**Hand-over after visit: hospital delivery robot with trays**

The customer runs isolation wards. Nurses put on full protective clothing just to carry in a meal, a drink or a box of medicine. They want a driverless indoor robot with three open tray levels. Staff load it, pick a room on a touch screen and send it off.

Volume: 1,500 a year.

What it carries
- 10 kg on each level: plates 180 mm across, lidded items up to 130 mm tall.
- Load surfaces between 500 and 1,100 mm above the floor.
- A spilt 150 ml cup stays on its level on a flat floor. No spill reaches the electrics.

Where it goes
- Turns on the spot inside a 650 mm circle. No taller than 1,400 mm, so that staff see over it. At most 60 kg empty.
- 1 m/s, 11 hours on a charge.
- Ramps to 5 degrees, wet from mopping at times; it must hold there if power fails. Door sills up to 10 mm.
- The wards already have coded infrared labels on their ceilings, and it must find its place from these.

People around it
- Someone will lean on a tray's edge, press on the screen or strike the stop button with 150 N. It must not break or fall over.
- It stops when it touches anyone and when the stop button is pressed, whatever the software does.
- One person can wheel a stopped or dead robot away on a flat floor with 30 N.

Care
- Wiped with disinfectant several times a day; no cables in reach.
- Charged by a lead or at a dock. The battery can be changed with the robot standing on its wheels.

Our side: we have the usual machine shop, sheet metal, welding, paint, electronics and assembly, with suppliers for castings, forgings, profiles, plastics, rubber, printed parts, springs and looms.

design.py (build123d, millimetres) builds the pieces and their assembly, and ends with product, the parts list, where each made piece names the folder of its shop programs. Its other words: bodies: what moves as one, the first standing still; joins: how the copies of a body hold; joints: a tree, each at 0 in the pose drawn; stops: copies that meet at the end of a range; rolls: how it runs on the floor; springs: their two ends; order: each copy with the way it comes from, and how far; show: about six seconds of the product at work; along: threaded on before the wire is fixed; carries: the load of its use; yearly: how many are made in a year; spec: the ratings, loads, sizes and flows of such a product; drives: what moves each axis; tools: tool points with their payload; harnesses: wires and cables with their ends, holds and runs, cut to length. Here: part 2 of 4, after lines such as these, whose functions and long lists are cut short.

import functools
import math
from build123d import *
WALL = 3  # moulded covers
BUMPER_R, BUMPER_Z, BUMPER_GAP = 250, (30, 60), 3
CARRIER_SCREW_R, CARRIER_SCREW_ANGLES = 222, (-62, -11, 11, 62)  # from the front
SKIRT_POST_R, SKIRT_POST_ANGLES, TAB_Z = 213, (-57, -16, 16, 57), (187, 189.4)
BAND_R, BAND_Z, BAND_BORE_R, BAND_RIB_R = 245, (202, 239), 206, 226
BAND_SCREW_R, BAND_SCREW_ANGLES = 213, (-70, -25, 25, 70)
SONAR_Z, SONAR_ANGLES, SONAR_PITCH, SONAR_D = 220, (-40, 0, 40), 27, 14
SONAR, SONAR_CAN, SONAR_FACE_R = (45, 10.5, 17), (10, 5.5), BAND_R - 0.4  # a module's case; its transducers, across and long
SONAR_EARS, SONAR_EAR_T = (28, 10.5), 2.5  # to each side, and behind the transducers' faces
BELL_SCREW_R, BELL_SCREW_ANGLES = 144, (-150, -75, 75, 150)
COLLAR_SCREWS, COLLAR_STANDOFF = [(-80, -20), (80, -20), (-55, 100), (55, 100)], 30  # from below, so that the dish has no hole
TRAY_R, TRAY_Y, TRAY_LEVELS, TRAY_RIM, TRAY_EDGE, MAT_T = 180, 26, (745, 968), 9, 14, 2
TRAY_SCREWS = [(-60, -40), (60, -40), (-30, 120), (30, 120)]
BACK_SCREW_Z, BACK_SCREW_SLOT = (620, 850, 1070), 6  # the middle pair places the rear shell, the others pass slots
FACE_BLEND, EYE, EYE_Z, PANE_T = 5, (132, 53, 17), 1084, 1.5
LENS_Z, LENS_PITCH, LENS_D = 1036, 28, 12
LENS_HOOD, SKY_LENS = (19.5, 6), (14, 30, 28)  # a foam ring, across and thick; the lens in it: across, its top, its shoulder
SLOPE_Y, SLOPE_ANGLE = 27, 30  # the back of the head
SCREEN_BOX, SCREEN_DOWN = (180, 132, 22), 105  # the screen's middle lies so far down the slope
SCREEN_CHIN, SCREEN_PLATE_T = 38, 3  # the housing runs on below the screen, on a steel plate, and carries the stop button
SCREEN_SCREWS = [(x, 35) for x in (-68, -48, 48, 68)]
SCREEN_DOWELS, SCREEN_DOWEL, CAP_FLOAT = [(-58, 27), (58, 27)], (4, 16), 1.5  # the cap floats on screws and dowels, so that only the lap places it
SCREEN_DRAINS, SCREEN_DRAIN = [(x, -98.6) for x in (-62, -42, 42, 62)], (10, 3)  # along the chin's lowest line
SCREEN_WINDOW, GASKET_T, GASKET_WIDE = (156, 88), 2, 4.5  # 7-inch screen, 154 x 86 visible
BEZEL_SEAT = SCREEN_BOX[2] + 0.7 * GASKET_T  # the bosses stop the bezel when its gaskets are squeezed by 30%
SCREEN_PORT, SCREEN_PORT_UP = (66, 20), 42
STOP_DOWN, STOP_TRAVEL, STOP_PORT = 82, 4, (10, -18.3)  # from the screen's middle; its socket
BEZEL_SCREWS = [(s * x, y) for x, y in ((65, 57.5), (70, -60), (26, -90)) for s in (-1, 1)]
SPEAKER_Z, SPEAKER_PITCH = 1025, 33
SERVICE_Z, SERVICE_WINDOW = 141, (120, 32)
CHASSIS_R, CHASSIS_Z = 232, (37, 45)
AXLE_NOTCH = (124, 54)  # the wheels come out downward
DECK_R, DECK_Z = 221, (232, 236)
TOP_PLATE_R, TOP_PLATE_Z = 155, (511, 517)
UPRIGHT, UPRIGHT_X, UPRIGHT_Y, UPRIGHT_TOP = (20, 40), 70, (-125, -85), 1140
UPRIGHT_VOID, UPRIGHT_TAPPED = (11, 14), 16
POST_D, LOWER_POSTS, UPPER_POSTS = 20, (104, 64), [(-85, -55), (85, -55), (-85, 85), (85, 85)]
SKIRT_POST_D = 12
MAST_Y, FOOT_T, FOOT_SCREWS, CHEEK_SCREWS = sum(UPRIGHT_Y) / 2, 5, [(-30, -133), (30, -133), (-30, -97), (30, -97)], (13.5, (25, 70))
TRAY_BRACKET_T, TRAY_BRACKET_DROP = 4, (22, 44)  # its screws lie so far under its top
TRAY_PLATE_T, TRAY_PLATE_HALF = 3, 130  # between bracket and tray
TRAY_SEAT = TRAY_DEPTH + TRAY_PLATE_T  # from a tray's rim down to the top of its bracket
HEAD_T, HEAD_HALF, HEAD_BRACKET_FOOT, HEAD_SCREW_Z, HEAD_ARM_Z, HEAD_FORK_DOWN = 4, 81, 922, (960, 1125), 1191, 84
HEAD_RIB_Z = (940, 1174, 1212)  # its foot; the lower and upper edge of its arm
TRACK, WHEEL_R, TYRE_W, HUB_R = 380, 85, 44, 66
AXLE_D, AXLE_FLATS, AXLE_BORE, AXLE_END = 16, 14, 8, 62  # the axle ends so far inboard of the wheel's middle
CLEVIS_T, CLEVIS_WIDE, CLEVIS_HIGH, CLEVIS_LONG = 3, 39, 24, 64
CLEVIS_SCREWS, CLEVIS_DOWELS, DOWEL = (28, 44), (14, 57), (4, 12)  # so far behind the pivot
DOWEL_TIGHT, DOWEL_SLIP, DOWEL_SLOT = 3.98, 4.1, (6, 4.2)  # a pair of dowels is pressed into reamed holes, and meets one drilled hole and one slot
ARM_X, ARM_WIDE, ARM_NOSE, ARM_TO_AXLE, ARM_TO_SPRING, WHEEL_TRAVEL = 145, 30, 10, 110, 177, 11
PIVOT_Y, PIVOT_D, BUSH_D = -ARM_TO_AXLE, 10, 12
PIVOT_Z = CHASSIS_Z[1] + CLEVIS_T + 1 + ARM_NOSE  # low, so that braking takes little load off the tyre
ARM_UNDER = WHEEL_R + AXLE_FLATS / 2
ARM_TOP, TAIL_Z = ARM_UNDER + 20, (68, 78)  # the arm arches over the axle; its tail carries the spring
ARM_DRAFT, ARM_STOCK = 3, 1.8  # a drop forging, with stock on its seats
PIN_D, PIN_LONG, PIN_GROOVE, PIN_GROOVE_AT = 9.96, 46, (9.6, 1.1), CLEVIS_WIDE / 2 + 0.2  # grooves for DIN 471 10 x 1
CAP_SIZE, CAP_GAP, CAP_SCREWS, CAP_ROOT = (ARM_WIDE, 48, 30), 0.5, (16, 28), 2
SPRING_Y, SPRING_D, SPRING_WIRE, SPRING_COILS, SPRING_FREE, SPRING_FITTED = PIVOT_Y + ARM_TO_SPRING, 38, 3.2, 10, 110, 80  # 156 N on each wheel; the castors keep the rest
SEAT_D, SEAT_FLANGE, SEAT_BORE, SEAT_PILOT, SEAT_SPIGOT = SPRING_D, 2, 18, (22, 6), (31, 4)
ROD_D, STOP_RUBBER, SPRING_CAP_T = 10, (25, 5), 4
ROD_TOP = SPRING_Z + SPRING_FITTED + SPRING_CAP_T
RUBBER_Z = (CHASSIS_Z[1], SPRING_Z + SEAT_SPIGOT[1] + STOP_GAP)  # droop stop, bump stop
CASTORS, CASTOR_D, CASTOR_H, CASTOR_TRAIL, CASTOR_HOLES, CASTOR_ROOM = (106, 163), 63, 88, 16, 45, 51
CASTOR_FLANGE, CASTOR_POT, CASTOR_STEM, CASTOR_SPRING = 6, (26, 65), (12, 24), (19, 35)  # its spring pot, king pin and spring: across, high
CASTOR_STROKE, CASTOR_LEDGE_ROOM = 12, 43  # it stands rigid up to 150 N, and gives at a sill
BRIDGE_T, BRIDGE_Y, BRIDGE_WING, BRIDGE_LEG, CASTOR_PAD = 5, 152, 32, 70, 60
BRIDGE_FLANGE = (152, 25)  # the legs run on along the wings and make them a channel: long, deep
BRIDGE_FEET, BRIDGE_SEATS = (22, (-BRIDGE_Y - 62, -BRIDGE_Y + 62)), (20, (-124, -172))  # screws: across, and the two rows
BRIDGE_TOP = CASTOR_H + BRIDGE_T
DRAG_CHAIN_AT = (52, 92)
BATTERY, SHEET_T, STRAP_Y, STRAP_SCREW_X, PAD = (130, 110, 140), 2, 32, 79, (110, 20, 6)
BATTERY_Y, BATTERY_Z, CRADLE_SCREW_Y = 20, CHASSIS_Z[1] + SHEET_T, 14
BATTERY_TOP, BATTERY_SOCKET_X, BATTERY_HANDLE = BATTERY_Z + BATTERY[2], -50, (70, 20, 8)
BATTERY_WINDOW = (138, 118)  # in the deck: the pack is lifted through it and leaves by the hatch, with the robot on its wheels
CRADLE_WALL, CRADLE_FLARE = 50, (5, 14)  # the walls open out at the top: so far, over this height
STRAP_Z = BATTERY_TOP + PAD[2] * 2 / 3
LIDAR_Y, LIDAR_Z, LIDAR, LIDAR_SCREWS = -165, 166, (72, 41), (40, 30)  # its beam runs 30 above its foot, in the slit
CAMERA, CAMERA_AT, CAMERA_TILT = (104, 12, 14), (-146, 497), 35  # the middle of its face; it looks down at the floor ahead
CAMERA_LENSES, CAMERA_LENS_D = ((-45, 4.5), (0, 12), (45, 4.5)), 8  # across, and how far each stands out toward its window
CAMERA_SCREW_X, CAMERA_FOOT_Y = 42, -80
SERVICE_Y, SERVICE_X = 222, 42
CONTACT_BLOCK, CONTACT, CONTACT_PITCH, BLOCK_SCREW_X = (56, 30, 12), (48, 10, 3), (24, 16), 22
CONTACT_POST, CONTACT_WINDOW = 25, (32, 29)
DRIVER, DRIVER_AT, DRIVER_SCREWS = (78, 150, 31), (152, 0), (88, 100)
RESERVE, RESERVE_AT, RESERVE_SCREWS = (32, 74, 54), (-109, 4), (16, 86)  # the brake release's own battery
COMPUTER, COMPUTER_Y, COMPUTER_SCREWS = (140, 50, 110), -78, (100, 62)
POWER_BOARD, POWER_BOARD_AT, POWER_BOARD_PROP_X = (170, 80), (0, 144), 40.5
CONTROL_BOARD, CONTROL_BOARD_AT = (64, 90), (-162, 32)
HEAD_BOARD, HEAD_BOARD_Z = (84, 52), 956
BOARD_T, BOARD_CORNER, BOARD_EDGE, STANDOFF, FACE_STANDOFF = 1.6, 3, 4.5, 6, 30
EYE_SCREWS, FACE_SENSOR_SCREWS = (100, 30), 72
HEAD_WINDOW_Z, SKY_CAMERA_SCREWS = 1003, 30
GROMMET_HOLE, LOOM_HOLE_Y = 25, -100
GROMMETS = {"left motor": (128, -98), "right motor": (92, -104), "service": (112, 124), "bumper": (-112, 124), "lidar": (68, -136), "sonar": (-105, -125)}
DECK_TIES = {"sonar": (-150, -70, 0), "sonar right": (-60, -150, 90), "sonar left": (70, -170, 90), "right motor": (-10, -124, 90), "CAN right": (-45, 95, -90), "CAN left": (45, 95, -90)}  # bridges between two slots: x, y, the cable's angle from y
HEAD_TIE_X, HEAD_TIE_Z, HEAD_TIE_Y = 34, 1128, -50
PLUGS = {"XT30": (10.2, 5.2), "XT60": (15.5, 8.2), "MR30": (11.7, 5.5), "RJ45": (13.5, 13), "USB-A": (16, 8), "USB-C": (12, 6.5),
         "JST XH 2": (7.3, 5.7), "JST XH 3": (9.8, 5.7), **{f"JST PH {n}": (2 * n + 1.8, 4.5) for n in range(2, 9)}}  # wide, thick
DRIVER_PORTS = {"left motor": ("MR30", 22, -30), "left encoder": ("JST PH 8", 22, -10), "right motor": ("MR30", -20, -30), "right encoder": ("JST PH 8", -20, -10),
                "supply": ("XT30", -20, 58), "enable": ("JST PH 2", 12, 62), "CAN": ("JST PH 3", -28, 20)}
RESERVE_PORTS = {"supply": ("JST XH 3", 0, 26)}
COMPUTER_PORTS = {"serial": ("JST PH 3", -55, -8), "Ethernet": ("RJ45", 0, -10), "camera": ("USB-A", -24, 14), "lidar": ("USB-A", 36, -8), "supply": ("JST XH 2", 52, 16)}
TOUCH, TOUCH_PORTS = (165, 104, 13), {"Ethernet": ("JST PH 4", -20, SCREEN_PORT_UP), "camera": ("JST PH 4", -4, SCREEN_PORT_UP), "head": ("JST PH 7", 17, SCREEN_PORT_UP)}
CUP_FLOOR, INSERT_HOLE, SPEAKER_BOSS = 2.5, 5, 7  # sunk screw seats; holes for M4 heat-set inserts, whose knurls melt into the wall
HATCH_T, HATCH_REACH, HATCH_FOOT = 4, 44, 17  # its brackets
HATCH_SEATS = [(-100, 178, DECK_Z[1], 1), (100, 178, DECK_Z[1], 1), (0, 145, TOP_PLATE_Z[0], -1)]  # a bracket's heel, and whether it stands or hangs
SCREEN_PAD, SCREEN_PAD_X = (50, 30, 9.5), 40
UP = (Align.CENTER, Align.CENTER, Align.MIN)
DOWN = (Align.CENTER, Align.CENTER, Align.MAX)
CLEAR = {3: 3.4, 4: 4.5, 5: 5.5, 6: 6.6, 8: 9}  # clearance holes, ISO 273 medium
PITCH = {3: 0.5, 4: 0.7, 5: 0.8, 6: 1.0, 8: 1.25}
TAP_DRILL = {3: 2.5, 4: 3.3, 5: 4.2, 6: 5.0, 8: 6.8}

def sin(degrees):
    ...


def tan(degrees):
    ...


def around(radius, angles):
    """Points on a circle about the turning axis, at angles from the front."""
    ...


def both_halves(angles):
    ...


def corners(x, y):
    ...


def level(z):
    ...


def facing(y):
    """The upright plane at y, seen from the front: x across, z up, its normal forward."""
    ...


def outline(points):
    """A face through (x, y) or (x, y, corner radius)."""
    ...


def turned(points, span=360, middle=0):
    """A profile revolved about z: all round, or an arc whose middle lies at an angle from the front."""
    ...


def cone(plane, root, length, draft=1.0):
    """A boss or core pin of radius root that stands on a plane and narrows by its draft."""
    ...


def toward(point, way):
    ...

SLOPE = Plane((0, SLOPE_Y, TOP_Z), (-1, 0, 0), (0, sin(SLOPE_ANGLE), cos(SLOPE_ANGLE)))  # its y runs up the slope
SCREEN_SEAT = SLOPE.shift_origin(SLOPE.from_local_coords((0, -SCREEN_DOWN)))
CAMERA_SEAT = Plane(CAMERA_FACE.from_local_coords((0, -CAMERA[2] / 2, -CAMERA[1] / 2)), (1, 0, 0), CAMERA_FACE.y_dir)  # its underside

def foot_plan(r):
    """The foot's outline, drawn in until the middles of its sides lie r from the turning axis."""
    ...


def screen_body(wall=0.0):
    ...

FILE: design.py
def make_screen_housing():
    deep = SCREEN_BOX[2]
    with BuildPart() as housing:
        add(screen_body())
        add(screen_body(CUP_FLOOR), mode=Mode.SUBTRACT)
        for x, y in BEZEL_SCREWS:  # bosses for the bezel
            add(cone(toward((x, y, 1), (0, 0, 1)), 3.2, BEZEL_SEAT - 1, 0.7))
            add(cone(toward((x, y, BEZEL_SEAT), (0, 0, -1)), 1.2, 8, 0.6), mode=Mode.SUBTRACT)
        for x, y in corners(TOUCH[0] / 2 - 8, TOUCH[1] / 2 - 8):  # pegs on which the bezel clamps the touch computer
            add(cone(toward((x, y, 1), (0, 0, 1)), 2, deep - TOUCH[2] - 1))
        with BuildSketch():
            with Locations((0, SCREEN_PORT_UP)):
                RectangleRounded(*SCREEN_PORT, 6)
            with Locations(*SCREEN_SCREWS):
                Circle(CLEAR[5] / 2)
        extrude(amount=WALL, mode=Mode.SUBTRACT)
        add(hole_and_slot(Plane.XY, *SCREEN_DOWELS, deep=WALL), mode=Mode.SUBTRACT)
        with BuildSketch(level(2 * WALL)), Locations(*SCREEN_DRAINS):
            SlotOverall(*SCREEN_DRAIN)
        extrude(amount=-2 * WALL, mode=Mode.SUBTRACT)
    return housing.part


def make_glass_gasket():
    """Closed-cell foam with adhesive on both faces, between the bezel and the glass; drawn at its free thickness."""
    with BuildPart() as gasket:
        with BuildSketch():
            RectangleRounded(*TOUCH[:2], 1)
            RectangleRounded(SCREEN_WINDOW[0] + 1, SCREEN_WINDOW[1] + 1, 2.5, mode=Mode.SUBTRACT)
        extrude(amount=GASKET_T)
    return gasket.part


def make_rim_gasket():
    """Closed-cell foam between the bezel and the housing's rim; drawn at its free thickness."""
    wide, high = SCREEN_BOX[0], SCREEN_BOX[1] + SCREEN_CHIN
    with BuildPart() as gasket:
        with BuildSketch(), Locations((0, -SCREEN_CHIN / 2)):
            RectangleRounded(wide - 1, high - 1, 15.5)
            RectangleRounded(wide - 2 * GASKET_WIDE, high - 2 * GASKET_WIDE, 16 - GASKET_WIDE, mode=Mode.SUBTRACT)
        extrude(amount=GASKET_T)
    return gasket.part


def make_screen_bezel():
    with BuildPart() as bezel:
        with BuildSketch(), Locations((0, -SCREEN_CHIN / 2)):
            RectangleRounded(SCREEN_BOX[0], SCREEN_BOX[1] + SCREEN_CHIN, 16)
        extrude(amount=CUP_FLOOR)
        fillet(bezel.edges().group_by(Axis.Z)[-1], 1.8)
        with BuildSketch():  # a frame that locates the touch computer
            RectangleRounded(TOUCH[0] + 3.6, TOUCH[1] + 3.6, 2)
            Rectangle(TOUCH[0] + 0.4, TOUCH[1] + 0.4, mode=Mode.SUBTRACT)
        extrude(amount=-WALL)
        with BuildSketch():
            RectangleRounded(*SCREEN_WINDOW, 2)
            with Locations(*BEZEL_SCREWS):
                Circle(1.6)
            with Locations((0, -STOP_DOWN)):
                Circle(16.2 / 2)  # IEC 60947-5-1 panel hole, 16 mm
        extrude(amount=WALL, mode=Mode.SUBTRACT)
    return bezel.part


# ---------------------------------------------------------------- frame and folded brackets


def hat(half, high, foot, t):
    """The middle line of a hat section, by its inside."""
    right = [(half + t / 2, high + t / 2), (half + t / 2, t / 2), (foot, t / 2)]
    return [(-y, z) for y, z in right[::-1]] + right


def flared_wall(half):
    """The middle line of a wall beside the battery, from its foot up to its lead-in."""
    y, (out, high) = half + (1 + SHEET_T) / 2, CRADLE_FLARE
    return [(y, SHEET_T / 2), (y, CRADLE_WALL), (y + out, CRADLE_WALL + high)]


def under_slope(down):
    spot = SLOPE.from_local_coords((0, -down, -WALL - HEAD_T / 2))
    return spot.Y, spot.Z


HEAD_Y, HEAD_MID = UPRIGHT_Y[0] - HEAD_T / 2, HEAD_ARM_Z - HEAD_T / 2
HEAD_KNEE = under_slope((under_slope(0)[1] - HEAD_MID) / sin(SLOPE_ANGLE))
CHEEK_X = UPRIGHT_X - UPRIGHT[0] / 2 - FOOT_T / 2
SHELF_TIP = CAMERA_SEAT.from_local_coords((0, -CAMERA[1] / 2, -SHEET_T / 2)) - Vector(0, 0, TOP_PLATE_Z[0])

# Folded pieces: the middle line of the sheet as (y, z), and its thickness, which is also the inside radius. Bends run along x.
FOLDS = {
    "castor bridge": (hat(40, CASTOR_H - CHASSIS_Z[1], 73, BRIDGE_T), BRIDGE_T),
    "clevis": ([(s * (CLEVIS_WIDE - CLEVIS_T) / 2, z) for s, z in ((-1, CLEVIS_HIGH), (-1, CLEVIS_T / 2), (1, CLEVIS_T / 2), (1, CLEVIS_HIGH))], CLEVIS_T),
    "battery cradle": ([(-y, z) for y, z in flared_wall(BATTERY[1] / 2)[::-1]] + flared_wall(BATTERY[1] / 2), SHEET_T),
    "battery guide": ([*flared_wall(BATTERY[0] / 2)[::-1], (STRAP_SCREW_X + 9, SHEET_T / 2)], SHEET_T),
    "battery strap": (hat(BATTERY[0] / 2 - 3, DECK_Z[1] - STRAP_Z, STRAP_SCREW_X + 9, SHEET_T), SHEET_T),
    "lidar bracket": ([(9, 1.5), (-15, 1.5), (-15, LIDAR_Z - BRIDGE_TOP - 1.5), (-72, LIDAR_Z - BRIDGE_TOP - 1.5)], 3),
    "service panel": ([(113, SHEET_T / 2), (SERVICE_Y - SHEET_T / 2, SHEET_T / 2), (SERVICE_Y - SHEET_T / 2, SERVICE_Z - BRIDGE_TOP + 22)], SHEET_T),
    "camera bracket": ([(SHELF_TIP.Y, SHELF_TIP.Z), (SHELF_TIP.Y - (SHELF_TIP.Z + SHEET_T / 2) / tan(CAMERA_TILT), -SHEET_T / 2), (CAMERA_FOOT_Y + 8, -SHEET_T / 2)], SHEET_T),
    "hatch bracket": ([(-HATCH_FOOT - 8, HATCH_T / 2), (-HATCH_T / 2, HATCH_T / 2), (-HATCH_T / 2, HATCH_REACH + 9)], HATCH_T),
    "mast foot": ([(s * CHEEK_X, z) for s, z in ((-1, 85), (-1, FOOT_T / 2), (1, FOOT_T / 2), (1, 85))], FOOT_T),
    "tray bracket": ([(UPRIGHT_Y[1] + TRAY_BRACKET_T / 2, -56), (UPRIGHT_Y[1] + TRAY_BRACKET_T / 2, -TRAY_BRACKET_T / 2), (160, -TRAY_BRACKET_T / 2)], TRAY_BRACKET_T),
    "head bracket": ([(HEAD_Y, HEAD_BRACKET_FOOT), (HEAD_Y, HEAD_MID - 41), (HEAD_Y + 41, HEAD_MID), HEAD_KNEE, under_slope(HEAD_FORK_DOWN)], HEAD_T),
}


def folded(name, wide):
    """The folded strip, before its outline and holes are cut."""
    path, t = FOLDS[name]
    points = [Vector(*p) for p in path]
    normals = [Vector(0, 0, 1).cross(b - a).normalized() for a, b in zip(points, points[1:])]
    sides = []
    for side in (1, -1):
        row = [tuple(points[0] + normals[0] * side * t / 2)[:2]]
        for p, a, b in zip(points[1:], normals, normals[1:]):
            corner = p + (a + b) * (side * t / 2 / (1 + a.dot(b)))
            row.append((corner.X, corner.Y, t if a.cross(b).Z * side > 0 else 2 * t))
        sides.append(row + [tuple(points[-1] + normals[-1] * side * t / 2)[:2]])
    return Solid.extrude(Plane.YZ.offset(-wide / 2) * outline(sides[0] + sides[1][::-1]), (wide, 0, 0))


def mirrored(points):
    """An outline from its right half."""
    return outline(points + [(-p[0], *p[1:]) for p in points[::-1]])


def holes(plane, *sets, deep=10):
    """Cutters for sets of (diameter, spots), so deep to each side of a plane."""
    return [Solid.make_cylinder(d / 2, 2 * deep, Plane(plane.from_local_coords((*spot, -deep)), plane.x_dir, plane.z_dir)) for d, spots in sets for spot in spots]


def hole_and_slot(plane, hole, slot, deep=10):
    """Cutters for what slips over two dowels; the slot lies along the plane's x, toward the hole."""
    return [*holes(plane, (DOWEL_SLIP, [hole]), deep=deep), Solid.extrude(plane * Pos(*slot, -deep) * dowel_slot(), plane.z_dir * 2 * deep)]


def dowel_slot():
    with BuildSketch(mode=Mode.PRIVATE) as slot:
        SlotOverall(*DOWEL_SLOT)
    return slot.face()


def rows(pattern, turns=(1,)):
    across, ys = pattern
    return [(s * across, turn * y) for turn in turns for y in ys for s in (-1, 1)]


def grid(pitch, at=(0, 0)):
    return [(at[0] + x, at[1] + y) for x, y in corners(pitch[0] / 2, pitch[1] / 2)]


def pair(x, y=0):
    return [(-x, y), (x, y)]


def board_holes(size, at=(0, 0)):
    spots = grid((size[0] - 2 * BOARD_EDGE, size[1] - 2 * BOARD_EDGE), at)
    return spots + [(at[0] + POWER_BOARD_PROP_X, y) for _, y in spots[::2] if size == POWER_BOARD]


STRAP_SCREWS, CRADLE_SCREWS = (grid((2 * STRAP_SCREW_X, 2 * y), (0, BATTERY_Y)) for y in (STRAP_Y, CRADLE_SCREW_Y))
UNIT_SCREWS = grid(DRIVER_SCREWS, DRIVER_AT) + grid(COMPUTER_SCREWS, (0, COMPUTER_Y)) + grid(RESERVE_SCREWS, RESERVE_AT)


def behind_the_pivots(distances):
    return [(side * ARM_X, PIVOT_Y + back) for side in (1, -1) for back in distances]


def castor_seat(x, y):
    """A castor's plate turns an edge toward the skirt."""
    return Location((x, y), math.degrees(math.atan2(y, x)))


def castor_holes(spots):
    return [tuple((castor_seat(*at) * Pos(*spot)).position)[:2] for at in spots for spot in grid((CASTOR_HOLES, CASTOR_HOLES))]


def make_chassis_plate():
    with BuildPart() as plate:
        with BuildSketch() as blank:
            add(foot_plan(CHASSIS_R))
            for side in (-1, 1):  # notches for the drive wheels
                with Locations((side * (TRACK / 2 - TYRE_W / 2 - 5 + 50), 0)):
                    RectangleRounded(100, 2 * WHEEL_R + 4, 10, mode=Mode.SUBTRACT)
            fillet([v for v in blank.vertices() if abs(v.X) > TRACK / 2 and abs(v.Y) < WHEEL_R + 5], 4)
            with Locations(*pair(AXLE_NOTCH[0] + 50)):
                RectangleRounded(100, AXLE_NOTCH[1], 6, mode=Mode.SUBTRACT)
            with Locations(*[castor_seat(*at) for at in corners(*CASTORS)]):  # castor wells, open to the rim
                Circle(CASTOR_ROOM, mode=Mode.SUBTRACT)
                Rectangle(2 * CASTOR_ROOM, CASTOR_D, align=(Align.MIN, Align.CENTER), mode=Mode.SUBTRACT)
        extrude(amount=CHASSIS_Z[1] - CHASSIS_Z[0])
        add(holes(Plane.XY, (CLEAR[8], corners(*LOWER_POSTS)), (CLEAR[6], pair(ARM_X, SPRING_Y)),
                  (CLEAR[4], around(SKIRT_POST_R, both_halves(SKIRT_POST_ANGLES)) + around(CARRIER_SCREW_R, both_halves(CARRIER_SCREW_ANGLES))),
                  (6, rows(BRIDGE_FEET, (1, -1)) + behind_the_pivots(CLEVIS_SCREWS)), (DOWEL_TIGHT, behind_the_pivots(CLEVIS_DOWELS)),
                  (5, CRADLE_SCREWS), (4, [DRAG_CHAIN_AT])), mode=Mode.SUBTRACT)
    return plate.part


def make_castor_bridge():
    """A raised seat for two castors. The front one also carries the lidar, the rear one the service panel."""
    (long, deep), top, leg, seats = BRIDGE_FLANGE, BRIDGE_TOP - CHASSIS_Z[1], BRIDGE_LEG / 2, pair(CASTORS[0], -CASTORS[1])
    with BuildPart() as bridge:
        add(folded("castor bridge", long + 2))
        extrude(facing(0) * mirrored([(leg, -1), (leg, top - deep, 8), (long / 2, top - deep, 5), (long / 2, top + 1)]), amount=BRIDGE_Y, both=True, mode=Mode.INTERSECT)
        toes = bridge.edges().filter_by(Axis.Z).group_by(Axis.Y)
        fillet(toes[0] + toes[-1], 5)
        pad = Pos(0, BRIDGE_Y) * castor_seat(*seats[1])
        heel, toe, back, tip = ((pad * Pos(*spot)).position for spot in grid((CASTOR_PAD, CASTOR_PAD)))
        root = heel + (toe - heel) * ((-BRIDGE_WING - heel.Y) / (toe.Y - heel.Y))
        wings = mirrored([(root.X, root.Y, 6), (toe.X, toe.Y, 6), (tip.X, tip.Y, 6), (back.X, back.Y, 6), (long / 2 - 1, back.Y)])
        extrude(level(top - BRIDGE_T) * wings, amount=BRIDGE_T)
        add(holes(Plane((0, BRIDGE_Y, 0)), (5, rows(BRIDGE_SEATS)), (CLEAR[6], castor_holes(seats) + rows(BRIDGE_FEET)), (CASTOR_POT[0] + 1, seats), deep=60), mode=Mode.SUBTRACT)
    return bridge.part


def make_clevis():
    """The pivot lies over the origin, along y; x points backward. Its nose is undercut to clear the swinging castor."""
    with BuildPart() as clevis:
        add(folded("clevis", 3 * CLEVIS_LONG))
        extrude(facing(0) * outline([(-4, -1), (CLEVIS_LONG, -1), (CLEVIS_LONG, CLEVIS_HIGH, 6), (-9.5, CLEVIS_HIGH, 8), (-9.5, 10, 4), (-4, 6.5)]), amount=CLEVIS_WIDE, both=True, mode=Mode.INTERSECT)
        add(holes(facing(0), (PIVOT_D, [(0, PIVOT_Z - CHASSIS_Z[1])]), deep=CLEVIS_WIDE), mode=Mode.SUBTRACT)
        add(holes(Plane.XY, (CLEAR[6], [(x, 0) for x in CLEVIS_SCREWS])) + hole_and_slot(Plane.XY, *[(x, 0) for x in CLEVIS_DOWELS]), mode=Mode.SUBTRACT)
    return clevis.part


def mouths(plane, diameter, length, size=0.5):
    """A bore along a plane's normal, chamfered at both ends."""
    r = diameter / 2
    return plane * turned([(0, 0), (r + size, 0), (r, size), (r, length - size), (r + size, length), (0, length)])


def arm_forging():
    """The swing arm as forged, from its pivot: nose, arch over the axle cap, tail. The dies part at x = 0."""
    under, top, low, high = (z - PIVOT_Z for z in (ARM_UNDER - ARM_STOCK, ARM_TOP, TAIL_Z[0], TAIL_Z[1] + ARM_STOCK))
    front, back, end = ARM_TO_AXLE - CAP_SIZE[1] / 2, ARM_TO_AXLE + CAP_SIZE[1] / 2, ARM_TO_SPRING + SEAT_D / 2 - 2
    with BuildPart(mode=Mode.PRIVATE) as forging:
        side = outline([(-ARM_NOSE, -ARM_NOSE, 9.5), (4, -ARM_NOSE, 10), (front - 5, under, 8), (back + 7, under, 5), (back + 7, low, 4), (end, low, 3), (end, high, 3),
                        (back + 18, high, 7), (back + 12, top, 6), (front - 9, top, 12), (-ARM_NOSE, 6, 9.5)])
        extrude(Plane.YZ * side, amount=ARM_WIDE / 2, taper=ARM_DRAFT)
        fillet(forging.faces().sort_by(Axis.X)[-1].edges(), 1.5)
        mirror(about=Plane.YZ)
    return forging.part


def make_swing_arm():
    """The pivot is the x axis; the arm runs along y."""
    (pilot, deep), high = SEAT_PILOT, TAIL_Z[1] - TAIL_Z[0]
    with BuildPart() as arm:
        add(arm_forging())
        with Locations((0, ARM_TO_AXLE, ARM_UNDER - PIVOT_Z)):  # milled seats for the axle and the spring
            Box(2 * ARM_WIDE, CAP_SIZE[1] + 2, 2 * ARM_STOCK, align=DOWN, mode=Mode.SUBTRACT)
        with Locations((0, ARM_TO_SPRING, TAIL_Z[1] - PIVOT_Z)):
            Box(2 * ARM_WIDE, SEAT_D + 1, 2 * ARM_STOCK, align=UP, mode=Mode.SUBTRACT)
        add(mouths(Plane.YZ.offset(-ARM_WIDE / 2), BUSH_D, ARM_WIDE), mode=Mode.SUBTRACT)
        add(holes(level(ARM_TOP - PIVOT_Z), (6, grid(CAP_SCREWS, (0, ARM_TO_AXLE))), deep=ARM_TOP - ARM_UNDER), mode=Mode.SUBTRACT)
        with Locations((0, ARM_TO_SPRING, TAIL_Z[1] - PIVOT_Z)):  # a stepped bore: its rim carries the spring seat, its underside meets the droop stop
            add(turned([(0, 0), (pilot / 2 + 0.5, 0), (pilot / 2, -0.5), (pilot / 2, -deep), (SEAT_BORE / 2, -deep), (SEAT_BORE / 2, -high), (0, -high)]), mode=Mode.SUBTRACT)
    return arm.part


def make_axle_cap():
    """Its slot is shallower than the axle's flats, so that the screws clamp them against the arm."""
    with BuildPart() as cap:
        Box(*CAP_SIZE, align=DOWN)
        Box(CAP_SIZE[0], AXLE_D + 0.1, AXLE_FLATS - CAP_GAP, align=DOWN, mode=Mode.SUBTRACT)
        chamfer(cap.edges().filter_by(Axis.X).group_by(Axis.Z)[-1].sort_by(Axis.Y)[1:3], 0.5)
        fillet(cap.edges().filter_by(Axis.X).group_by(Axis.Z)[1], CAP_ROOT)
        add(holes(Plane.XY, (CLEAR[6], grid(CAP_SCREWS)), deep=CAP_SIZE[2]), mode=Mode.SUBTRACT)
    return cap.part


def make_pivot_pin():
    with BuildPart() as pin:
        Cylinder(PIN_D / 2, PIN_LONG)
        chamfer(pin.edges().filter_by(GeomType.CIRCLE), 0.8)
        for side in (-1, 1):
            z0, z1 = side * PIN_GROOVE_AT, side * (PIN_GROOVE_AT + PIN_GROOVE[1])
            add(turned([(PIN_GROOVE[0] / 2, z0), (PIN_D, z0), (PIN_D, z1), (PIN_GROOVE[0] / 2, z1)]), mode=Mode.SUBTRACT)
    return pin.part


# Round posts, tapped at both ends: diameter, length, thread, thread depth
POSTS = {
    "Lower post": (POST_D, DECK_Z[0] - CHASSIS_Z[1], 8, 20),
    "Upper post": (POST_D, TOP_PLATE_Z[0] - DECK_Z[1], 8, 20),
    "Skirt post": (SKIRT_POST_D, TAB_Z[0] - CHASSIS_Z[1], 4, 10),
    "Spring rod": (ROD_D, ROD_TOP - CHASSIS_Z[1], 6, 13),
}


def post(d, length, thread, deep):
    core, drilled = TAP_DRILL[thread] / 2, deep + 3 * PITCH[thread]
    with BuildPart() as bar:
        Cylinder(d / 2, length, align=UP)
        chamfer(bar.edges().filter_by(GeomType.CIRCLE), 0.5)
        hole = turned([(0, 0), (thread / 2 + 0.3, 0), (thread / 2, 0.3), (thread / 2, deep), (core, deep), (core, drilled), (0, drilled + core / tan(59))])
        add([hole, hole.mirror(level(length / 2))], mode=Mode.SUBTRACT)
    return bar.part


def make_lower_post():
    return post(*POSTS["Lower post"])


def make_upper_post():
    return post(*POSTS["Upper post"])


def make_skirt_post():
    return post(*POSTS["Skirt post"])


def make_spring_rod():
    return post(*POSTS["Spring rod"])


# Turned sleeves on the spring rod: bore, and steps of (diameter, length) from z = 0
SLEEVES = {
    "Spring cap": (ROD_D + 0.2, [(SEAT_D, SPRING_CAP_T), SEAT_SPIGOT, (STOP_RUBBER[0], ROD_TOP - SPRING_CAP_T - SEAT_SPIGOT[1] - RUBBER_Z[1] - STOP_RUBBER[1])]),
    "Spring seat": (SEAT_BORE, [(SEAT_PILOT[0] + 0.08, SEAT_PILOT[1] - 0.5), (SEAT_D, SEAT_FLANGE), SEAT_SPIGOT]),
}


def sleeve(bore, steps):
    with BuildPart() as bush:
        z = 0
        for d, length in steps:
            with Locations((0, 0, z)):
                Cylinder(d / 2, length, align=UP)
            z += length
        rims = bush.edges().filter_by(GeomType.CIRCLE).sort_by(Axis.Z)
        chamfer([rims[0], rims[-1]], 0.5)
        Cylinder(bore / 2, z, align=UP, mode=Mode.SUBTRACT)
    return bush.part


def make_spring_cap():
    return sleeve(*SLEEVES["Spring cap"])


def make_spring_seat():
    return sleeve(*SLEEVES["Spring seat"])


def ring(outside, bore, high, z=0.0):
    with BuildPart(mode=Mode.PRIVATE) as tube:
        with BuildSketch(level(z)):
            Circle(outside / 2)
            Circle(bore / 2, mode=Mode.SUBTRACT)
        extrude(amount=high)
    return tube.part


def make_suspension_spring():
    return ring(SPRING_D, SPRING_D - 2 * SPRING_WIRE, SPRING_FITTED)


def make_stop_rubber():
    return ring(STOP_RUBBER[0], ROD_D - 0.3, STOP_RUBBER[1])


def sheet_edges(piece):
    return piece.edges().filter_by(lambda e: abs(e.length - SHEET_T) < 0.01)


def make_battery_cradle():
    x, tongue = BATTERY[0] / 2 - 2, STRAP_Y + 13
    with BuildPart() as cradle:
        add(folded("battery cradle", 2 * x))
        fillet(sheet_edges(cradle).group_by(Axis.Z)[-1], 5)
        with BuildSketch():
            RectangleRounded(2 * STRAP_SCREW_X + 18, 2 * tongue, 4)
        extrude(amount=SHEET_T)
        add(holes(Plane.XY, (CLEAR[5], corners(STRAP_SCREW_X, CRADLE_SCREW_Y))), mode=Mode.SUBTRACT)
    return cradle.part


def make_battery_guide():
    """One closes each end of the cradle, under the same screws; y points away from the battery's middle."""
    with BuildPart() as guide:
        add(folded("battery guide", 60))
        fillet(sheet_edges(guide).group_by(Axis.Z)[-1] + sheet_edges(guide).group_by(Axis.Y)[-1], 4)
        add(holes(Plane.XY, (CLEAR[5], pair(CRADLE_SCREW_Y, STRAP_SCREW_X))), mode=Mode.SUBTRACT)
    return guide.part


def make_battery_strap():
    """It hangs from the deck, crown down, and presses the pack into its cradle."""
    with BuildPart() as strap:
        add(folded("battery strap", 25))
        tips = strap.edges().filter_by(Axis.Z).group_by(Axis.Y)
        fillet(tips[0] + tips[-1], 4)
        add(holes(Plane.XY, (CLEAR[5], [(0, -STRAP_SCREW_X), (0, STRAP_SCREW_X)])), mode=Mode.SUBTRACT)
    return strap.part


def foam(size):
    """Drawn at its free thickness; it is squeezed by a third."""
    with BuildPart() as pad:
        with BuildSketch():
            RectangleRounded(*size[:2], 3)
        extrude(amount=size[2])
    return pad.part


def make_battery_pad():
    return foam(PAD)


def make_screen_pad():
    return foam(SCREEN_PAD)


def make_lidar_bracket():
    """The origin lies between its two foot screws."""
    with BuildPart() as bracket:
        add(folded("lidar bracket", 60))
        tips = bracket.edges().filter_by(Axis.Z).group_by(Axis.Y)
        fillet(tips[0] + tips[-1], 4)
        add(holes(Plane.XY, (CLEAR[5], pair(BRIDGE_SEATS[0])), (CLEAR[3], grid(LIDAR_SCREWS, (0, LIDAR_Y - BRIDGE_SEATS[1][0]))), deep=LIDAR_Z), mode=Mode.SUBTRACT)
    return bracket.part


def make_service_panel():
    z = SERVICE_Z - BRIDGE_TOP
    with BuildPart() as panel:
        add(folded("service panel", 150))
        extrude(facing(0) * mirrored([(50, -1), (50, z - 22, 4), (70, z - 22, 4), (70, z + 22, 4)]), amount=BUMPER_R, both=True, mode=Mode.INTERSECT)
        add(holes(Plane.XY, (CLEAR[5], rows(BRIDGE_SEATS, (-1,)))), mode=Mode.SUBTRACT)
        add(holes(facing(SERVICE_Y), (20, [(SERVICE_X, z)]), (16.2, [(-SERVICE_X, z)]), (CLEAR[4], pair(BLOCK_SCREW_X, z))), mode=Mode.SUBTRACT)  # rocker switch 20, GX16 socket
        with BuildSketch(facing(SERVICE_Y)), Locations((0, z)):  # the contacts' posts stand free in this window
            RectangleRounded(*CONTACT_WINDOW, 2)
        extrude(amount=SHEET_T, mode=Mode.SUBTRACT)
    return panel.part


def make_contact_block():
    with BuildPart() as block:
        with BuildSketch():
            RectangleRounded(*CONTACT_BLOCK[:2], 4)
        extrude(amount=CONTACT_BLOCK[2])
        add(holes(Plane.XY, (3, grid(CONTACT_PITCH)), (CLEAR[6], [(0, s * CONTACT_PITCH[1] / 2) for s in (-1, 1)]), (4, pair(BLOCK_SCREW_X)), deep=CONTACT_BLOCK[2]), mode=Mode.SUBTRACT)
    return block.part


def make_dock_contact():
    with BuildPart() as contact:
        with BuildSketch():
            SlotOverall(*CONTACT[:2])
        extrude(amount=CONTACT[2])
        with Locations(level(CONTACT[2])), GridLocations(CONTACT_PITCH[0] / 2, 0, 3, 1):
            CounterSinkHole(CLEAR[3] / 2, 6.72 / 2, counter_sink_angle=90)  # ISO 10642 M3
    return contact.part


HATCH_FEET = [(x, y - HATCH_FOOT) for x, y, *_ in HATCH_SEATS]


def make_hatch_bracket():
    with BuildPart() as bracket:
        add(folded("hatch bracket", 20))
        fillet(bracket.edges().filter_by(Axis.Z).group_by(Axis.Y)[0] + bracket.edges().filter_by(Axis.Y).group_by(Axis.Z)[-1], 4)
        add(holes(Plane.XY, (CLEAR[4], [(0, -HATCH_FOOT)])) + holes(facing(0), (4, [(0, HATCH_REACH)])), mode=Mode.SUBTRACT)
    return bracket.part


def tie_slots(spots):
    with BuildSketch(mode=Mode.PRIVATE) as slots:
        with Locations(*[Location((x, y), angle) for x, y, angle in spots]), GridLocations(9, 0, 2, 1):
            SlotOverall(9, 4, rotation=90)
    return slots.sketch


def make_deck():
    with BuildPart() as deck:
        with BuildSketch():
            Circle(DECK_R)
            with Locations((0, BATTERY_Y)):
                RectangleRounded(*BATTERY_WINDOW, 8, mode=Mode.SUBTRACT)
            add(tie_slots(DECK_TIES.values()), mode=Mode.SUBTRACT)
            with Locations(*around(SKIRT_POST_R + 4, both_halves(SKIRT_POST_ANGLES))):  # a socket reaches the skirt's screws here
                Circle(11, mode=Mode.SUBTRACT)
        extrude(amount=DECK_Z[1] - DECK_Z[0])
        add(holes(Plane.XY, (CLEAR[8], corners(*LOWER_POSTS) + UPPER_POSTS), (GROMMET_HOLE, GROMMETS.values()),
                  (4, around(BAND_SCREW_R, both_halves(BAND_SCREW_ANGLES)) + UNIT_SCREWS + HATCH_FEET[:2]), (5, STRAP_SCREWS),
                  (3, board_holes(POWER_BOARD, POWER_BOARD_AT) + board_holes(CONTROL_BOARD, CONTROL_BOARD_AT))), mode=Mode.SUBTRACT)
    return deck.part

def make_top_plate():
    with BuildPart() as plate:
        with BuildSketch():  # unbroken, as a roof over the electronics
            Circle(TOP_PLATE_R)
        extrude(amount=TOP_PLATE_Z[1] - TOP_PLATE_Z[0])
        add(holes(Plane.XY, (CLEAR[8], UPPER_POSTS), (6, FOOT_SCREWS), (GROMMET_HOLE, [(0, LOOM_HOLE_Y)]), (CLEAR[4], COLLAR_SCREWS),
                  (4, around(BELL_SCREW_R, BELL_SCREW_ANGLES) + pair(CAMERA_SCREW_X, CAMERA_FOOT_Y) + HATCH_FEET[2:])), mode=Mode.SUBTRACT)
    return plate.part


def make_camera_bracket():
    """Its foot lies under the top plate, z = 0; the camera sits on its sloping shelf."""
    with BuildPart() as bracket:
        add(folded("camera bracket", 16))
        ends = sheet_edges(bracket).group_by(Axis.Y)
        fillet(ends[0] + ends[-1], 3)
        add(holes(Plane.XY, (CLEAR[4], [(0, CAMERA_FOOT_Y)])), mode=Mode.SUBTRACT)
        with Locations((0, 0, -TOP_PLATE_Z[0])):
            add(holes(CAMERA_SEAT, (CLEAR[4], [(0, 0)])), mode=Mode.SUBTRACT)
    return bracket.part


def make_mast_foot():
    """Its two cheeks are the uprights' gussets; x points forward."""
    half = UPRIGHT[1] / 2
    with BuildPart() as foot:
        add(folded("mast foot", 100))
        extrude(facing(0) * outline([(-half, -1), (50, -1), (50, 14), (31, 14), (half, 85, 5), (-half, 85, 5)]), amount=UPRIGHT_X, both=True, mode=Mode.INTERSECT)
        extrude(outline([(-30, -70), (31, -70), (31, -46), (40, -37, 5), (40, 37, 5), (31, 46), (31, 70), (-30, 70)]), amount=90, mode=Mode.INTERSECT)
        with BuildSketch(), Locations((-half + (MAST_Y - LOOM_HOLE_Y + half) / 2 - 10, 0)):  # the looms rise here
            SlotCenterToCenter(MAST_Y - LOOM_HOLE_Y + half + 20, 36)
        extrude(amount=FOOT_T, mode=Mode.SUBTRACT)
        add(holes(Plane.XY, (CLEAR[6], [(MAST_Y - y, x) for x, y in FOOT_SCREWS])), mode=Mode.SUBTRACT)
        add(holes(facing(0), (5, rows(CHEEK_SCREWS)), deep=UPRIGHT_X), mode=Mode.SUBTRACT)
    return foot.part


def tray_screw_heights():
    return [z - TRAY_SEAT - drop for z in TRAY_LEVELS for drop in TRAY_BRACKET_DROP]


def upright_threads():
    """(size, height on the upright, 1 for its back or -1 for its front)"""
    listed = ((6, tray_screw_heights(), 1), (4, BACK_SCREW_Z, 1), (5, HEAD_SCREW_Z, -1))
    return [(size, z - TOP_PLATE_Z[1], side) for size, heights, side in listed for z in heights]


def make_upright():
    """An extrusion whose narrow walls are thick enough to be tapped and bolted through."""
    with BuildPart() as upright:
        with BuildSketch():
            RectangleRounded(*UPRIGHT, 1.5)
            RectangleRounded(*UPRIGHT_VOID, 2, mode=Mode.SUBTRACT)
        extrude(amount=UPRIGHT_TOP - TOP_PLATE_Z[1])
        for size, z, side in upright_threads():
            add(holes(facing(side * UPRIGHT[1] / 2), (size, [(0, z)]), deep=UPRIGHT_TAPPED), mode=Mode.SUBTRACT)
        add(holes(Plane.YZ, (CLEAR[5], rows(CHEEK_SCREWS)), deep=UPRIGHT[0]), mode=Mode.SUBTRACT)
    return upright.part


def make_tray_bracket():
    half = UPRIGHT_X + UPRIGHT[0] / 2
    with BuildPart() as bracket:
        add(folded("tray bracket", 2 * half))
        fillet(bracket.edges().filter_by(Axis.Y).group_by(Axis.Z)[0], 5)
        extrude(mirrored([(half, -100), (half, -20, 40), (52, 160, 25)]), amount=70, both=True, mode=Mode.INTERSECT)
        with BuildSketch(), Locations((0, 45)):
            SlotOverall(110, 50, rotation=90)
        extrude(amount=-TRAY_BRACKET_T, mode=Mode.SUBTRACT)
        add(holes(Plane.XY, (CLEAR[4], TRAY_SCREWS)), mode=Mode.SUBTRACT)
        add(holes(facing(UPRIGHT_Y[1]), *[(CLEAR[6], pair(UPRIGHT_X, -drop)) for drop in TRAY_BRACKET_DROP]), mode=Mode.SUBTRACT)
    return bracket.part


def make_tray_plate():
    """It lies on the tray bracket, under the same screws, and carries the tray's ribs further out at the sides."""
    with BuildPart() as plate:
        extrude(mirrored([(TRAY_PLATE_HALF, -68, 30), (TRAY_PLATE_HALF, 90, 30), (52, 160, 25)]), amount=TRAY_PLATE_T)
        add(holes(Plane.XY, (CLEAR[4], TRAY_SCREWS)), mode=Mode.SUBTRACT)
    return plate.part


def face_spots():
    return grid(EYE_SCREWS, (0, EYE_Z)) + pair(FACE_SENSOR_SCREWS / 2, LENS_Z)


def make_head_bracket():
    """It bridges the uprights, carries the face, bends back under the ceiling camera and ends in a fork for the screen."""
    with BuildPart() as bracket:
        add(folded("head bracket", 2 * HEAD_HALF))
        fillet(bracket.edges().filter_by(Axis.Y).group_by(Axis.Z)[0], 6)
        with BuildSketch(level(HEAD_ARM_Z - 40)), Locations((0, 90)):
            RectangleRounded(SCREEN_PORT[0] + 4, 120, 8)
        extrude(amount=50, mode=Mode.SUBTRACT)
        with BuildSketch(facing(UPRIGHT_Y[0])), Locations((0, HEAD_WINDOW_Z)):  # cable window
            RectangleRounded(90, 26, 8)
        extrude(amount=HEAD_T, mode=Mode.SUBTRACT)
        for plane, along in ((facing(HEAD_Y), HEAD_TIE_Z), (level(HEAD_MID), HEAD_TIE_Y)):
            extrude(plane * tie_slots([(k * HEAD_TIE_X, along, 0) for k in (-1, 0, 1)]), amount=HEAD_T, both=True, mode=Mode.SUBTRACT)
        add(holes(facing(HEAD_Y), (CLEAR[5], [spot for z in HEAD_SCREW_Z for spot in pair(UPRIGHT_X, z)]), (CLEAR[3], face_spots()), (3, board_holes(HEAD_BOARD, (0, HEAD_BOARD_Z)))), mode=Mode.SUBTRACT)
        add(holes(level(HEAD_ARM_Z), (CLEAR[3], pair(SKY_CAMERA_SCREWS / 2))), mode=Mode.SUBTRACT)
        add(holes(SCREEN_SEAT, (6.4, SCREEN_SCREWS)), mode=Mode.SUBTRACT)  # for M5 clinch nuts
        add(hole_and_slot(SCREEN_SEAT, *SCREEN_DOWELS), mode=Mode.SUBTRACT)
    return bracket.part


def make_head_rib():
    """One is welded along each edge of the head bracket, which they make a channel. Its x and y are the robot's y and z."""
    foot, under, top = HEAD_RIB_Z
    front, tip = UPRIGHT_Y[0] - HEAD_T - 5, SLOPE.from_local_coords((0, -HEAD_FORK_DOWN, -WALL - 0.5))
    with BuildPart() as web:
        extrude(outline([(front, foot, 3), (front + 22, foot, 3), (-90, 1120), (-62, under, 20), (tip.Y, under, 2), (tip.Y, tip.Z, 2),
                         (tip.Y - (top - tip.Z) / tan(SLOPE_ANGLE), top, 20), (-64, top, 50), (front, 1140, 50)]), amount=HEAD_T)
    return web.part


def make_screen_plate():
    """It lies between head cap and screen housing, and leads a blow on the stop button into the head bracket. Its dowels keep all three on the slope."""
    with BuildPart() as plate:
        with BuildSketch():
            add(mirrored([(32, -STOP_DOWN - 14, 12), (78, 10, 20), (78, 58, 8)]))
            with Locations((0, SCREEN_PORT_UP)):
                RectangleRounded(*SCREEN_PORT, 6, mode=Mode.SUBTRACT)
        extrude(amount=SCREEN_PLATE_T)
        add(holes(Plane.XY, (CLEAR[5], SCREEN_SCREWS), (DOWEL_TIGHT, SCREEN_DOWELS)), mode=Mode.SUBTRACT)
    return plate.part


def board(size):
    with BuildPart() as bare:
        with BuildSketch():
            RectangleRounded(*size, BOARD_CORNER)
            with Locations(*board_holes(size)):
                Circle(1.6, mode=Mode.SUBTRACT)
        extrude(amount=BOARD_T)
    return bare.part


def make_power_board():
    return board(POWER_BOARD)


def make_control_board():
    return board(CONTROL_BOARD)


def make_head_board():
    return board(HEAD_BOARD)


# ---------------------------------------------------------------- the bought hub motor
# Its axis is z, which points outboard; the origin is the wheel's middle.

HUB_BEARING, HUB_BEARING_Z = (17, 35, 10), (-25, 10)  # 6003-2RS
STATOR_R, STATOR_W, STATOR_TEETH, MAGNETS, HUB_FACE = 56, 22, 27, 30, 25


def make_hub_axle():
    seat, (z0, z1) = HUB_BEARING[0] / 2, HUB_BEARING_Z
    clamp = ARM_X + ARM_WIDE / 2 - TRACK / 2
    with BuildPart() as axle:
        add(turned([(0, -AXLE_END), (AXLE_D / 2 - 0.8, -AXLE_END), (AXLE_D / 2, 0.8 - AXLE_END), (AXLE_D / 2, clamp), (seat, clamp), (seat, z0 + 10), (11, z0 + 10),
                    (11, z1), (seat, z1), (seat, z1 + 10), (0, z1 + 10)]))
        with Locations((0, AXLE_FLATS / 2 + 5, clamp), (0, -AXLE_FLATS / 2 - 5, clamp)):
            Box(AXLE_D, 10, AXLE_END, align=DOWN, mode=Mode.SUBTRACT)
        add(Solid.make_cylinder(AXLE_BORE / 2, AXLE_END - 14, level(4 - AXLE_END)), mode=Mode.SUBTRACT)  # lead bore, potted at its end
        add(Solid.make_cylinder(2.5, 12, toward((0, 0, -12), (1, 0, 0))), mode=Mode.SUBTRACT)
    return axle.part


def make_hub_stator():
    with BuildPart() as stator:
        with BuildSketch(level(-STATOR_W / 2)):
            with PolarLocations(48.5, STATOR_TEETH):
                Rectangle(13, 5)
            with PolarLocations(STATOR_R - 1.2, STATOR_TEETH):
                Rectangle(2, 10.5)
            Circle(43)
            Circle(38, mode=Mode.SUBTRACT)
        extrude(amount=STATOR_W)
        add([ring(77, 26, 3, -1.5), ring(30, 22, 14, -7)])  # web and boss
    return stator.part


def make_hub_winding():
    with BuildPart() as winding:
        with PolarLocations(48.5, STATOR_TEETH):
            Box(10, 9, STATOR_W + 7)
            Box(10, 5, STATOR_W, mode=Mode.SUBTRACT)
        add(ring(94, 86, 2, -STATOR_W / 2 - 3))  # the links between the coils
    return winding.part


def make_hub_encoder():
    """A board with the encoder's reader and the three Hall sensors."""
    with BuildPart() as encoder:
        add(ring(62, 30, 1.6, -7))
        with Locations((0, 0, -7)), PolarLocations(24, 4, angular_range=160):
            Box(5, 6, 5, align=DOWN)
    return encoder.part


def make_hub_brake():
    """Magnet body, springs, armature and counter plate, on the stator's web. Without current the springs clamp the disc."""
    with BuildPart() as brake:
        add(ring(74, 48, 14.5, 1.5))
        add(ring(68, 40, 2.4, 11.6), mode=Mode.SUBTRACT)
    return brake.part


def make_hub_brake_disc():
    """It turns with the shell's bearing boss."""
    return ring(66, HUB_BEARING[1] + 10, 2, 11.8)


def make_hub_code_ring():
    return ring(54, 42, 2, -15)


def make_hub_magnets():
    with BuildPart() as magnets:
        add(ring(2 * STATOR_R + 8, 2 * STATOR_R + 1.4, STATOR_W + 2, -STATOR_W / 2 - 1))
        with PolarLocations(STATOR_R + 1.5, MAGNETS):
            Box(4, 1, STATOR_W + 2, mode=Mode.SUBTRACT)
    return magnets.part


def make_hub_shell():
    seat, z = HUB_BEARING[1] / 2, HUB_BEARING_Z[1]
    with BuildPart() as shell:
        add(turned([(STATOR_R + 4, -18), (HUB_R, -18), (HUB_R, 21, 2), (32, 21), (26, HUB_FACE), (0, HUB_FACE), (0, z + 11.5), (seat - 2.5, z + 11.5), (seat - 2.5, z + 10), (seat, z + 10), (seat, z),
                    (seat + 5, z), (seat + 5, 17), (STATOR_R + 4, 17)]))
    return shell.part


def make_hub_cover():
    seat, z = HUB_BEARING[1] / 2, HUB_BEARING_Z[0]
    with BuildPart() as cover:
        add(turned([(HUB_R, -18), (HUB_R, -21), (34, -21), (24, z - 1.5), (seat - 2.5, z - 1.5), (seat - 2.5, z), (seat, z), (seat, z + 10), (28, z + 10), (30, -18)]))
        with Locations((0, 0, -21)), PolarLocations(HUB_R - 3.5, 6):  # its six screws' heads
            Cylinder(3, 1.8, align=DOWN)
    return cover.part


def make_hub_bearing_inner():
    return ring(22.8, HUB_BEARING[0], HUB_BEARING[2])


def make_hub_bearing_outer():
    return ring(HUB_BEARING[1], 22.9, HUB_BEARING[2])


def make_tyre():
    half = TYRE_W / 2
    with BuildPart() as tyre:
        add(turned([(HUB_R, -half), (WHEEL_R, -half, 10), (WHEEL_R, half, 10), (HUB_R, half)]))
        add([ring(2 * WHEEL_R + 2, 2 * WHEEL_R - 5, 2.5, z) for z in (-8, 5.5)], mode=Mode.SUBTRACT)
        with Locations((0, 0, -half + 4), (0, 0, half - 4)), PolarLocations(WHEEL_R, 30, 3):  # tread
            Box(5, 2.5, 22, mode=Mode.SUBTRACT)
    return tyre.part


# ---------------------------------------------------------------- other bought units


def make_castor_plate():
    """The tapped flange, and the pot in which the king pin turns and slides on balls under its spring."""
    (pot, high), (stem, guide), (spring, long) = CASTOR_POT, CASTOR_STEM, CASTOR_SPRING
    with BuildPart() as plate:
        with BuildSketch():
            RectangleRounded(CASTOR_HOLES + 12, CASTOR_HOLES + 12, 5)
            with GridLocations(CASTOR_HOLES, CASTOR_HOLES, 2, 2):
                Circle(3, mode=Mode.SUBTRACT)
        extrude(amount=-CASTOR_FLANGE)
        add(turned([(0, 0), (pot / 2, 0), (pot / 2, high, 2), (0, high)]))
        add([Solid.make_cylinder(stem / 2 + 0.05, guide + CASTOR_FLANGE, level(-CASTOR_FLANGE)), Solid.make_cylinder(spring / 2 + 1.5, long + 3, level(guide))], mode=Mode.SUBTRACT)
    return plate.part


CASTOR_AXLE = (-CASTOR_TRAIL, 0, CASTOR_D / 2 - CASTOR_H)


def make_castor_fork():
    (x, _, z), (stem, guide), stop = CASTOR_AXLE, CASTOR_STEM, -CASTOR_FLANGE - CASTOR_STROKE
    with BuildPart() as fork:
        with BuildSketch(Plane.YZ), Locations((0, stop - 2 - CASTOR_H)):
            RectangleRounded(29, 2 * CASTOR_H, 5)
            RectangleRounded(25, 2 * CASTOR_H - 6, 3, mode=Mode.SUBTRACT)
        extrude(amount=CASTOR_D, both=True)
        extrude(facing(0) * outline([(17, stop), (17, stop - 12, 5), (x + 6, z - 8, 7), (x - 9, z - 8, 7), (-17, stop)]), amount=20, both=True, mode=Mode.INTERSECT)
        add(turned([(0, stop - 3), (11, stop - 3), (11, stop), (stem / 2, stop), (stem / 2, guide), (10, guide), (10, guide + 3), (0, guide + 3)]))  # king pin, with a stop at each end
        with Locations(Location(CASTOR_AXLE, (90, 0, 0))):
            Cylinder(3, 30)
        for side in (-1, 1):  # bolt head and nut
            with BuildSketch(toward((x, side * 14.5, z), (0, side, 0))):
                RegularPolygon(4.8, 6, major_radius=False)
            extrude(amount=3.5)
    return fork.part


def make_castor_spring():
    return ring(CASTOR_SPRING[0], 5, CASTOR_SPRING[1])


def make_castor_wheel():
    r = CASTOR_D / 2
    side = [(3.05, 12.3), (7.5, 12.3), (7.5, 5), (r - 10, 5), (r - 9, 11), (r, 11, 5)]
    with BuildPart() as wheel:
        add(Location(CASTOR_AXLE, (90, 0, 0)) * turned(side + [(p[0], -p[1], *p[2:]) for p in side[::-1]]))
    return wheel.part


def make_pivot_bush():
    with BuildPart() as bush:
        add([ring(BUSH_D, PIVOT_D + 0.04, 9, -9), ring(18, PIVOT_D + 0.04, 1)])
    return bush.part


def dowel(d, length):
    with BuildPart() as pin:
        Cylinder(d / 2, length, align=UP)
        chamfer(pin.edges().filter_by(GeomType.CIRCLE), 0.3)
    return pin.part


def make_circlip():
    with BuildPart() as clip:
        with BuildSketch():
            with Locations((0, 0.4)):
                Circle(6.2)
            with Locations(*pair(2.7, -5.6)):
                Circle(1.8)
                Circle(0.75, mode=Mode.SUBTRACT)
            Circle(PIN_GROOVE[0] / 2, mode=Mode.SUBTRACT)
            with Locations((0, -6)):
                Rectangle(2.4, 6, mode=Mode.SUBTRACT)
        extrude(amount=1)
    return clip.part


def sockets(plane, ports):
    """The mouths of a unit's sockets, sunk into a face."""
    return [plane * Solid.make_box(w + 0.4, h + 0.4, 2, Plane((x - w / 2 - 0.2, y - h / 2 - 0.2, -2))) for kind, x, y in ports for w, h in [PLUGS[kind]]]


def make_battery():
    with BuildPart() as pack:
        Box(*BATTERY, align=UP)
        fillet(pack.edges(), 4)
        add(sockets(level(BATTERY[2]), [("XT60", BATTERY_SOCKET_X, 0)]), mode=Mode.SUBTRACT)
        long, wide, high = BATTERY_HANDLE
        with BuildSketch(facing(0)), Locations((0, BATTERY[2])):  # a webbing handle, lying slack
            RectangleRounded(long, 2 * high, high - 1)
            RectangleRounded(long - 3, 2 * high - 3, high - 2.5, mode=Mode.SUBTRACT)
        extrude(amount=wide / 2, both=True)
    return pack.part


def flanged_case(size, screws, ports):
    with BuildPart(mode=Mode.PRIVATE) as case:
        Box(*size, align=UP)
        fillet(case.edges().filter_by(Axis.Z), 3)
        with BuildSketch():
            RectangleRounded(screws[0] + 20, screws[1] + 10, 3)
        extrude(amount=3)
        add(holes(Plane.XY, (CLEAR[4], grid(screws))) + sockets(level(size[2]), ports.values()), mode=Mode.SUBTRACT)
    return case.part


def make_motor_driver():
    return flanged_case(DRIVER, DRIVER_SCREWS, DRIVER_PORTS)


def make_reserve_battery():
    return flanged_case(RESERVE, RESERVE_SCREWS, RESERVE_PORTS)


def make_navigation_computer():
    with BuildPart() as computer:
        add(flanged_case(COMPUTER, COMPUTER_SCREWS, COMPUTER_PORTS))
        with Locations((0, -COMPUTER[1] / 2, 10)), GridLocations(8, 0, 15, 1):  # cooling fins
            Box(5, 10, COMPUTER[2], align=UP, mode=Mode.SUBTRACT)
    return computer.part


def make_lidar():
    r, high = LIDAR[0] / 2, LIDAR[1]
    with BuildPart() as lidar:
        add(turned([(0, 0), (r, 0), (r, 21, 1), (r - 2, 21), (r - 2, high, 3), (0, high)]))
        add(holes(Plane.XY, (3, grid(LIDAR_SCREWS)), deep=7), mode=Mode.SUBTRACT)
    return lidar.part


def make_depth_camera():
    """The origin is the middle of its underside; it looks along -y."""
    with BuildPart() as camera:
        Box(*CAMERA, align=UP)
        fillet(camera.edges().filter_by(Axis.Y), 6)
        add([Solid.make_cylinder(CAMERA_LENS_D / 2, out, toward((x, -CAMERA[1] / 2, CAMERA[2] / 2), (0, -1, 0))) for x, out in CAMERA_LENSES])
        add(holes(Plane.XY, (4, pair(CAMERA_SCREW_X)), deep=8) + sockets(-Plane.XY, [("USB-C", 0, 0)]), mode=Mode.SUBTRACT)
    return camera.part


SONAR_BACK = SONAR_CAN[1] + SONAR[1]


def make_sonar():
    """Sender and receiver; their faces are y = 0."""
    (can, long), top = SONAR_CAN, SONAR[2] / 2
    with BuildPart() as sonar:
        with Locations((0, long + SONAR[1] / 2, 0)):
            Box(*SONAR)
        add([Solid.make_cylinder(can / 2, long, toward((x, 0, 0), (0, 1, 0))) for x, _ in pair(SONAR_PITCH / 2)])
        with BuildSketch(level(top)), Locations((0, SONAR_EARS[1])):
            SlotCenterToCenter(2 * SONAR_EARS[0], 8)
        extrude(amount=-SONAR_EAR_T)
        add(holes(level(top), (3.2, pair(*SONAR_EARS))) + sockets(Plane((0, SONAR_BACK, 0), (1, 0, 0), (0, 1, 0)), [("JST PH 4", 0, 0)]), mode=Mode.SUBTRACT)
    return sonar.part


def make_sonar_sleeve():
    """Soft rubber round a transducer keeps its sound out of the band; its face is z = 0."""
    can, long = SONAR_CAN
    with BuildPart() as sleeve:
        add(turned([(can / 2, 0), (SONAR_D / 2, 0, 0.5), (SONAR_D / 2, long - 2), (SONAR_D / 2 + 1, long - 2), (SONAR_D / 2 + 1, long), (can / 2, long)]))
    return sleeve.part


LED_GAP, LED_Z = 6, BAND_Z[1] + 3.7  # each half of the band has its own strip, whose ends stand so many degrees from the seams


def make_led_strip():
    with BuildPart() as strip:
        add(turned([(BAND_RIB_R + 0.1, LED_Z - 2.5), (BAND_RIB_R + 2.1, LED_Z - 2.5), (BAND_RIB_R + 2.1, LED_Z + 2.5), (BAND_RIB_R + 0.1, LED_Z + 2.5)], 180 - 2 * LED_GAP))
    return strip.part


def make_eye_display():
    """Its back is z = 0."""
    with BuildPart() as display:
        with BuildSketch():
            RectangleRounded(EYE[0], EYE[1] - 3, 12)
        extrude(amount=8)
        add(holes(Plane.XY, (3, grid(EYE_SCREWS)), deep=7) + sockets(-Plane.XY, [("JST PH 4", 0, 0)]), mode=Mode.SUBTRACT)
    return display.part


def make_face_sensor():
    with BuildPart() as sensor:
        with BuildSketch():
            RectangleRounded(FACE_SENSOR_SCREWS + 10, 16, 3)
        extrude(amount=8)
        with GridLocations(LENS_PITCH, 0, 3, 1):
            Cylinder(LENS_D / 2 - 0.3, 12.6, align=UP)
        add(holes(Plane.XY, (3, pair(FACE_SENSOR_SCREWS / 2)), deep=7) + sockets(-Plane.XY, [("JST PH 5", 0, 0)]), mode=Mode.SUBTRACT)
    return sensor.part


def make_ceiling_camera():
    with BuildPart() as camera:
        with BuildSketch():
            RectangleRounded(40, 40, 4)
        extrude(amount=22)
        Cylinder(SKY_LENS[0] / 2, SKY_LENS[1], align=UP)
        Cylinder(LENS_HOOD[0] / 2 - 0.25, SKY_LENS[2], align=UP)
        with PolarLocations(12.5, 8):  # infrared emitters
            Cylinder(2.5, SKY_LENS[2], align=UP)
        add(holes(Plane.XY, (3, pair(SKY_CAMERA_SCREWS / 2)), deep=8) + sockets(Plane((0, 20, 8), (1, 0, 0), (0, 1, 0)), [("JST PH 4", 0, 0)]), mode=Mode.SUBTRACT)
    return camera.part


def make_touch_computer():
    with BuildPart() as computer:
        Box(*TOUCH, align=UP)
        add([mouth.mirror(Plane.XY) for mouth in sockets(Plane.XY, TOUCH_PORTS.values())], mode=Mode.SUBTRACT)
    return computer.part


def make_loudspeaker():
    """The front of its flange is z = 0."""
    with BuildPart() as speaker:
        with BuildSketch():
            RectangleRounded(40, 40, 3.5)
            with GridLocations(SPEAKER_PITCH, SPEAKER_PITCH, 2, 2):
                Circle(1.6, mode=Mode.SUBTRACT)
        extrude(amount=-0.8)
        add(turned([(0, 1), (18, 1), (18, -0.8), (15, -8.8), (15, -18.8), (0, -18.8)]))
        add(turned([(0, 1), (16, 1), (5, -4.5), (0, -3)]), mode=Mode.SUBTRACT)
        with Locations((0, -16, -9)):  # solder tags
            Box(10, 5, 1.5)
    return speaker.part


def make_stop_button_body():
    with BuildPart() as body:
        add(turned([(0, -9.5), (8, -9.5), (8, 0), (10, 0), (10, 5, 1.2), (6.7, 5), (6.7, 0.2), (0, 0.2)]))
    return body.part


def make_stop_button_head():
    with BuildPart() as head:
        add(turned([(0, 4.2), (6.6, 4.2), (6.6, 13), (15, 13, 1.5), (15, 27, 7), (0, 27)]))
    return head.part


def make_stop_button_nut():
    with BuildPart() as nut:
        add(ring(20, 16, 4, -CUP_FLOOR - 4))
        with PolarLocations(10, 12):
            Cylinder(1, 20, mode=Mode.SUBTRACT)
    return nut.part


def make_stop_button_contacts():
    with BuildPart() as contacts:
        with BuildSketch(level(-9.5)):
            RectangleRounded(2 * STOP_PORT[0], 2 * STOP_PORT[0], 2)
        extrude(amount=-12)
        add(sockets(Plane((0, *STOP_PORT), (1, 0, 0), (0, 1, 0)), [("JST PH 4", 0, 0)]), mode=Mode.SUBTRACT)
    return contacts.part
